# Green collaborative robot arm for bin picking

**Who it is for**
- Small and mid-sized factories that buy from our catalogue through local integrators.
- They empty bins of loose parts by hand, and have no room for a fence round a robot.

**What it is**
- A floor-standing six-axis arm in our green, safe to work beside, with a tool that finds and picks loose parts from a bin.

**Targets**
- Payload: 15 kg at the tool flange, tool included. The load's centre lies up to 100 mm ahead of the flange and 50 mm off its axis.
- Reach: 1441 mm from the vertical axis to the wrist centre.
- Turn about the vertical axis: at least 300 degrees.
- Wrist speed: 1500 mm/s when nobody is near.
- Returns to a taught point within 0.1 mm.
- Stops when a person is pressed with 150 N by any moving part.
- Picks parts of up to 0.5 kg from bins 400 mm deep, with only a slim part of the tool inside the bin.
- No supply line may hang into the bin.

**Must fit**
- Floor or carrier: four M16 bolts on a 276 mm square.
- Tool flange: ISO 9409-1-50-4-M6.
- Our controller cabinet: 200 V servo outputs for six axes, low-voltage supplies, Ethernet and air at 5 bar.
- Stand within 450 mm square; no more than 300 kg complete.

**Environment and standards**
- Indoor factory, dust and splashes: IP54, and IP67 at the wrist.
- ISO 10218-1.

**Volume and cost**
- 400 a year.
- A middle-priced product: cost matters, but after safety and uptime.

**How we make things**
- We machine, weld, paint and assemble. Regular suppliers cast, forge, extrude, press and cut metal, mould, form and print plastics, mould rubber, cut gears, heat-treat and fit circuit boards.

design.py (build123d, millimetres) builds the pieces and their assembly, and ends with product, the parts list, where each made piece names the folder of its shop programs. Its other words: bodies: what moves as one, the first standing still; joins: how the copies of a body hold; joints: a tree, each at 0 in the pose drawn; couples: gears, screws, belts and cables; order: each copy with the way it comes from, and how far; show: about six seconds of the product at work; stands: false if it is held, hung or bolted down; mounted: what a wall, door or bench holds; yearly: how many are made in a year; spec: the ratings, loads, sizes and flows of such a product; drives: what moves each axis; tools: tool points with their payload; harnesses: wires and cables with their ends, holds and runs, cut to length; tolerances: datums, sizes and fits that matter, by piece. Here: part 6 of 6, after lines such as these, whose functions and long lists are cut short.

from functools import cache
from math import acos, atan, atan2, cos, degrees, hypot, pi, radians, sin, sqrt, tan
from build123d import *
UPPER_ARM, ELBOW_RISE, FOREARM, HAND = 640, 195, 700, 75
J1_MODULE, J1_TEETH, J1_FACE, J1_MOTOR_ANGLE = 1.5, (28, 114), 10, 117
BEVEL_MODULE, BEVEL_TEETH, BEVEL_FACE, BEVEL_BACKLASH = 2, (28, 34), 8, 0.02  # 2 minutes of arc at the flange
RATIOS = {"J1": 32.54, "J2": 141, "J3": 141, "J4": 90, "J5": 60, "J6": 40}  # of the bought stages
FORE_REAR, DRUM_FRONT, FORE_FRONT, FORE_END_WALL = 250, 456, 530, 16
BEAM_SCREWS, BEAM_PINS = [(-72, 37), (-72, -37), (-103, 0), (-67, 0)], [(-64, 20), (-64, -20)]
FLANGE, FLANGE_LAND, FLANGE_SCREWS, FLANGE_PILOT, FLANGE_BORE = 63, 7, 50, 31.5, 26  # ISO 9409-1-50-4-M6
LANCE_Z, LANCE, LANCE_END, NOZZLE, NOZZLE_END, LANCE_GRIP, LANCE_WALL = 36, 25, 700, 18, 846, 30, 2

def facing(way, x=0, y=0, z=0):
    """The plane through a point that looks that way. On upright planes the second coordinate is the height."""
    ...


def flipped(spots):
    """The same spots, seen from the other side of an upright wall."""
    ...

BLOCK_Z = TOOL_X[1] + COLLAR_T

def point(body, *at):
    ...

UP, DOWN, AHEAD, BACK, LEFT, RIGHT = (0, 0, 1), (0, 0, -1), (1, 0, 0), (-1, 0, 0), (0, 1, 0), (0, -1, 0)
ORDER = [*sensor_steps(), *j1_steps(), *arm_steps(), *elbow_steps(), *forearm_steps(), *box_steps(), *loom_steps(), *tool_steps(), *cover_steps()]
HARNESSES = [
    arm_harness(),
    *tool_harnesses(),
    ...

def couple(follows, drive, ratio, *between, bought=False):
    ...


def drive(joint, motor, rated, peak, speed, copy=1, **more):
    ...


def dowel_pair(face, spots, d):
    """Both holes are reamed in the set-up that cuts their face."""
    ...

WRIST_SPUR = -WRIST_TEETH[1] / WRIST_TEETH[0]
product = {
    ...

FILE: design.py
    "couples": [
        couple("J1 wheel", "J1", -RATIOS["J1"], "J1 reducer input-1", "J1 reducer carrier-1", bought=True),
        couple("J1 rotor", "J1 wheel", -J1_TEETH[1] / J1_TEETH[0], "J1 pinion-1", "J1 wheel-1"),
        couple("J2 rotor", "J2", RATIOS["J2"], "J2 reducer input-1", "J2 reducer carrier-1", bought=True),
        couple("J3 rotor", "J3", -RATIOS["J3"], "J3 reducer input-1", "J3 reducer carrier-1", bought=True),
        couple("J4 rotor", "J4", RATIOS["J4"], "J4 hypoid pinion-1", "J4 hypoid ring-1", bought=True),
        couple("J5 shaft", "J5", RATIOS["J5"], "J5 hypoid pinion-1", "J5 hypoid ring-1", bought=True),
        couple("J5 rotor", "J5 shaft", WRIST_SPUR, "Wrist pinion-1", "Shaft gear-1"),
        couple("cross shaft", "J6", -BEVEL_TEETH[1] / BEVEL_TEETH[0], "Bevel pinion-1", "Bevel wheel-1"),  # J5 turns it too, which the J6 motor takes out
        couple("J6 shaft", "cross shaft", RATIOS["J6"], "J6 hypoid pinion-1", "J6 hypoid ring-1", bought=True),
        couple("J6 rotor", "J6 shaft", WRIST_SPUR, "Wrist pinion-2", "Shaft gear-2")],
    "drives": [  # at most motor torque x ratio x efficiency: 0.8 for the cycloidal reducers; 0.48 for the hypoid sets, after 0.15 N m of drag; the controller holds J6 lower, to spare its bevel pair
        drive("J1", "J1", 490, 1200, 120), drive("J2", "J2", 780, 1900, 100), drive("J3", "J3", 270, 800, 120),
        drive("J4", "Wrist", 40, 120, 250), drive("J5", "Wrist", 35, 100, 250, 2), drive("J6", "Wrist", 22, 33, 400, 3, **{"with": "J5"})],
    "tools": [{"on": "Tool flange-1", "at": point("tool", HAND, 0, 0), "payload_kg": 15}],  # the picking tool's own mass is part of the payload
    "harnesses": HARNESSES,
    "order": ORDER,
    "tolerances": {"Forearm": dowel_pair(facing("+X", FORE_FRONT), BEAM_PINS, 6), "Wrist beam": dowel_pair(facing("-X", FORE_FRONT), flipped(BEAM_PINS), 6)},
    "show": [
        {"move": {"J1": -8, "J2": 30, "J3": -20, "J5": -6}, "seconds": 1.2},
        {"move": {"J1": 0, "J2": -12, "J3": -14, "J5": 0}, "seconds": 1.1},
        {"move": {"J1": 175, "J2": 5, "J3": -30, "J4": -20, "J5": 60, "J6": 110}, "seconds": 2.2},
        {"move": {"J2": 24, "J3": -28, "J5": 44}, "seconds": 0.9},
        {"move": {"J2": 0, "J3": -25, "J4": 30, "J5": 20}, "seconds": 0.9},
        {"move": {"J1": 0, "J3": 0, "J4": 0, "J5": 0, "J6": 0}, "seconds": 2}],
    "stands": False,
    "mounted": ["Fixing plate-1"],  # by four M16 bolts, which belong to the floor or carrier
    "spec": {"grams": 260000,
             "mates": [["Tool flange-1", f"PCD {FLANGE_SCREWS}"]],
             "loads": [{"on": "Tool flange-1", "newtons": 150, "way": DOWN, "at": point("tool", HAND, 0, 0)}],
             "flows": [{"of": "air", "bar": 0.8, "in": point("tool", NOZZLE_END + 12, 0, LANCE_Z), "out": point("tool", BLOCK_Z - 12, 0, LANCE_Z), "bore": 2}]},  # 0.8 bar under the room's pressure
}
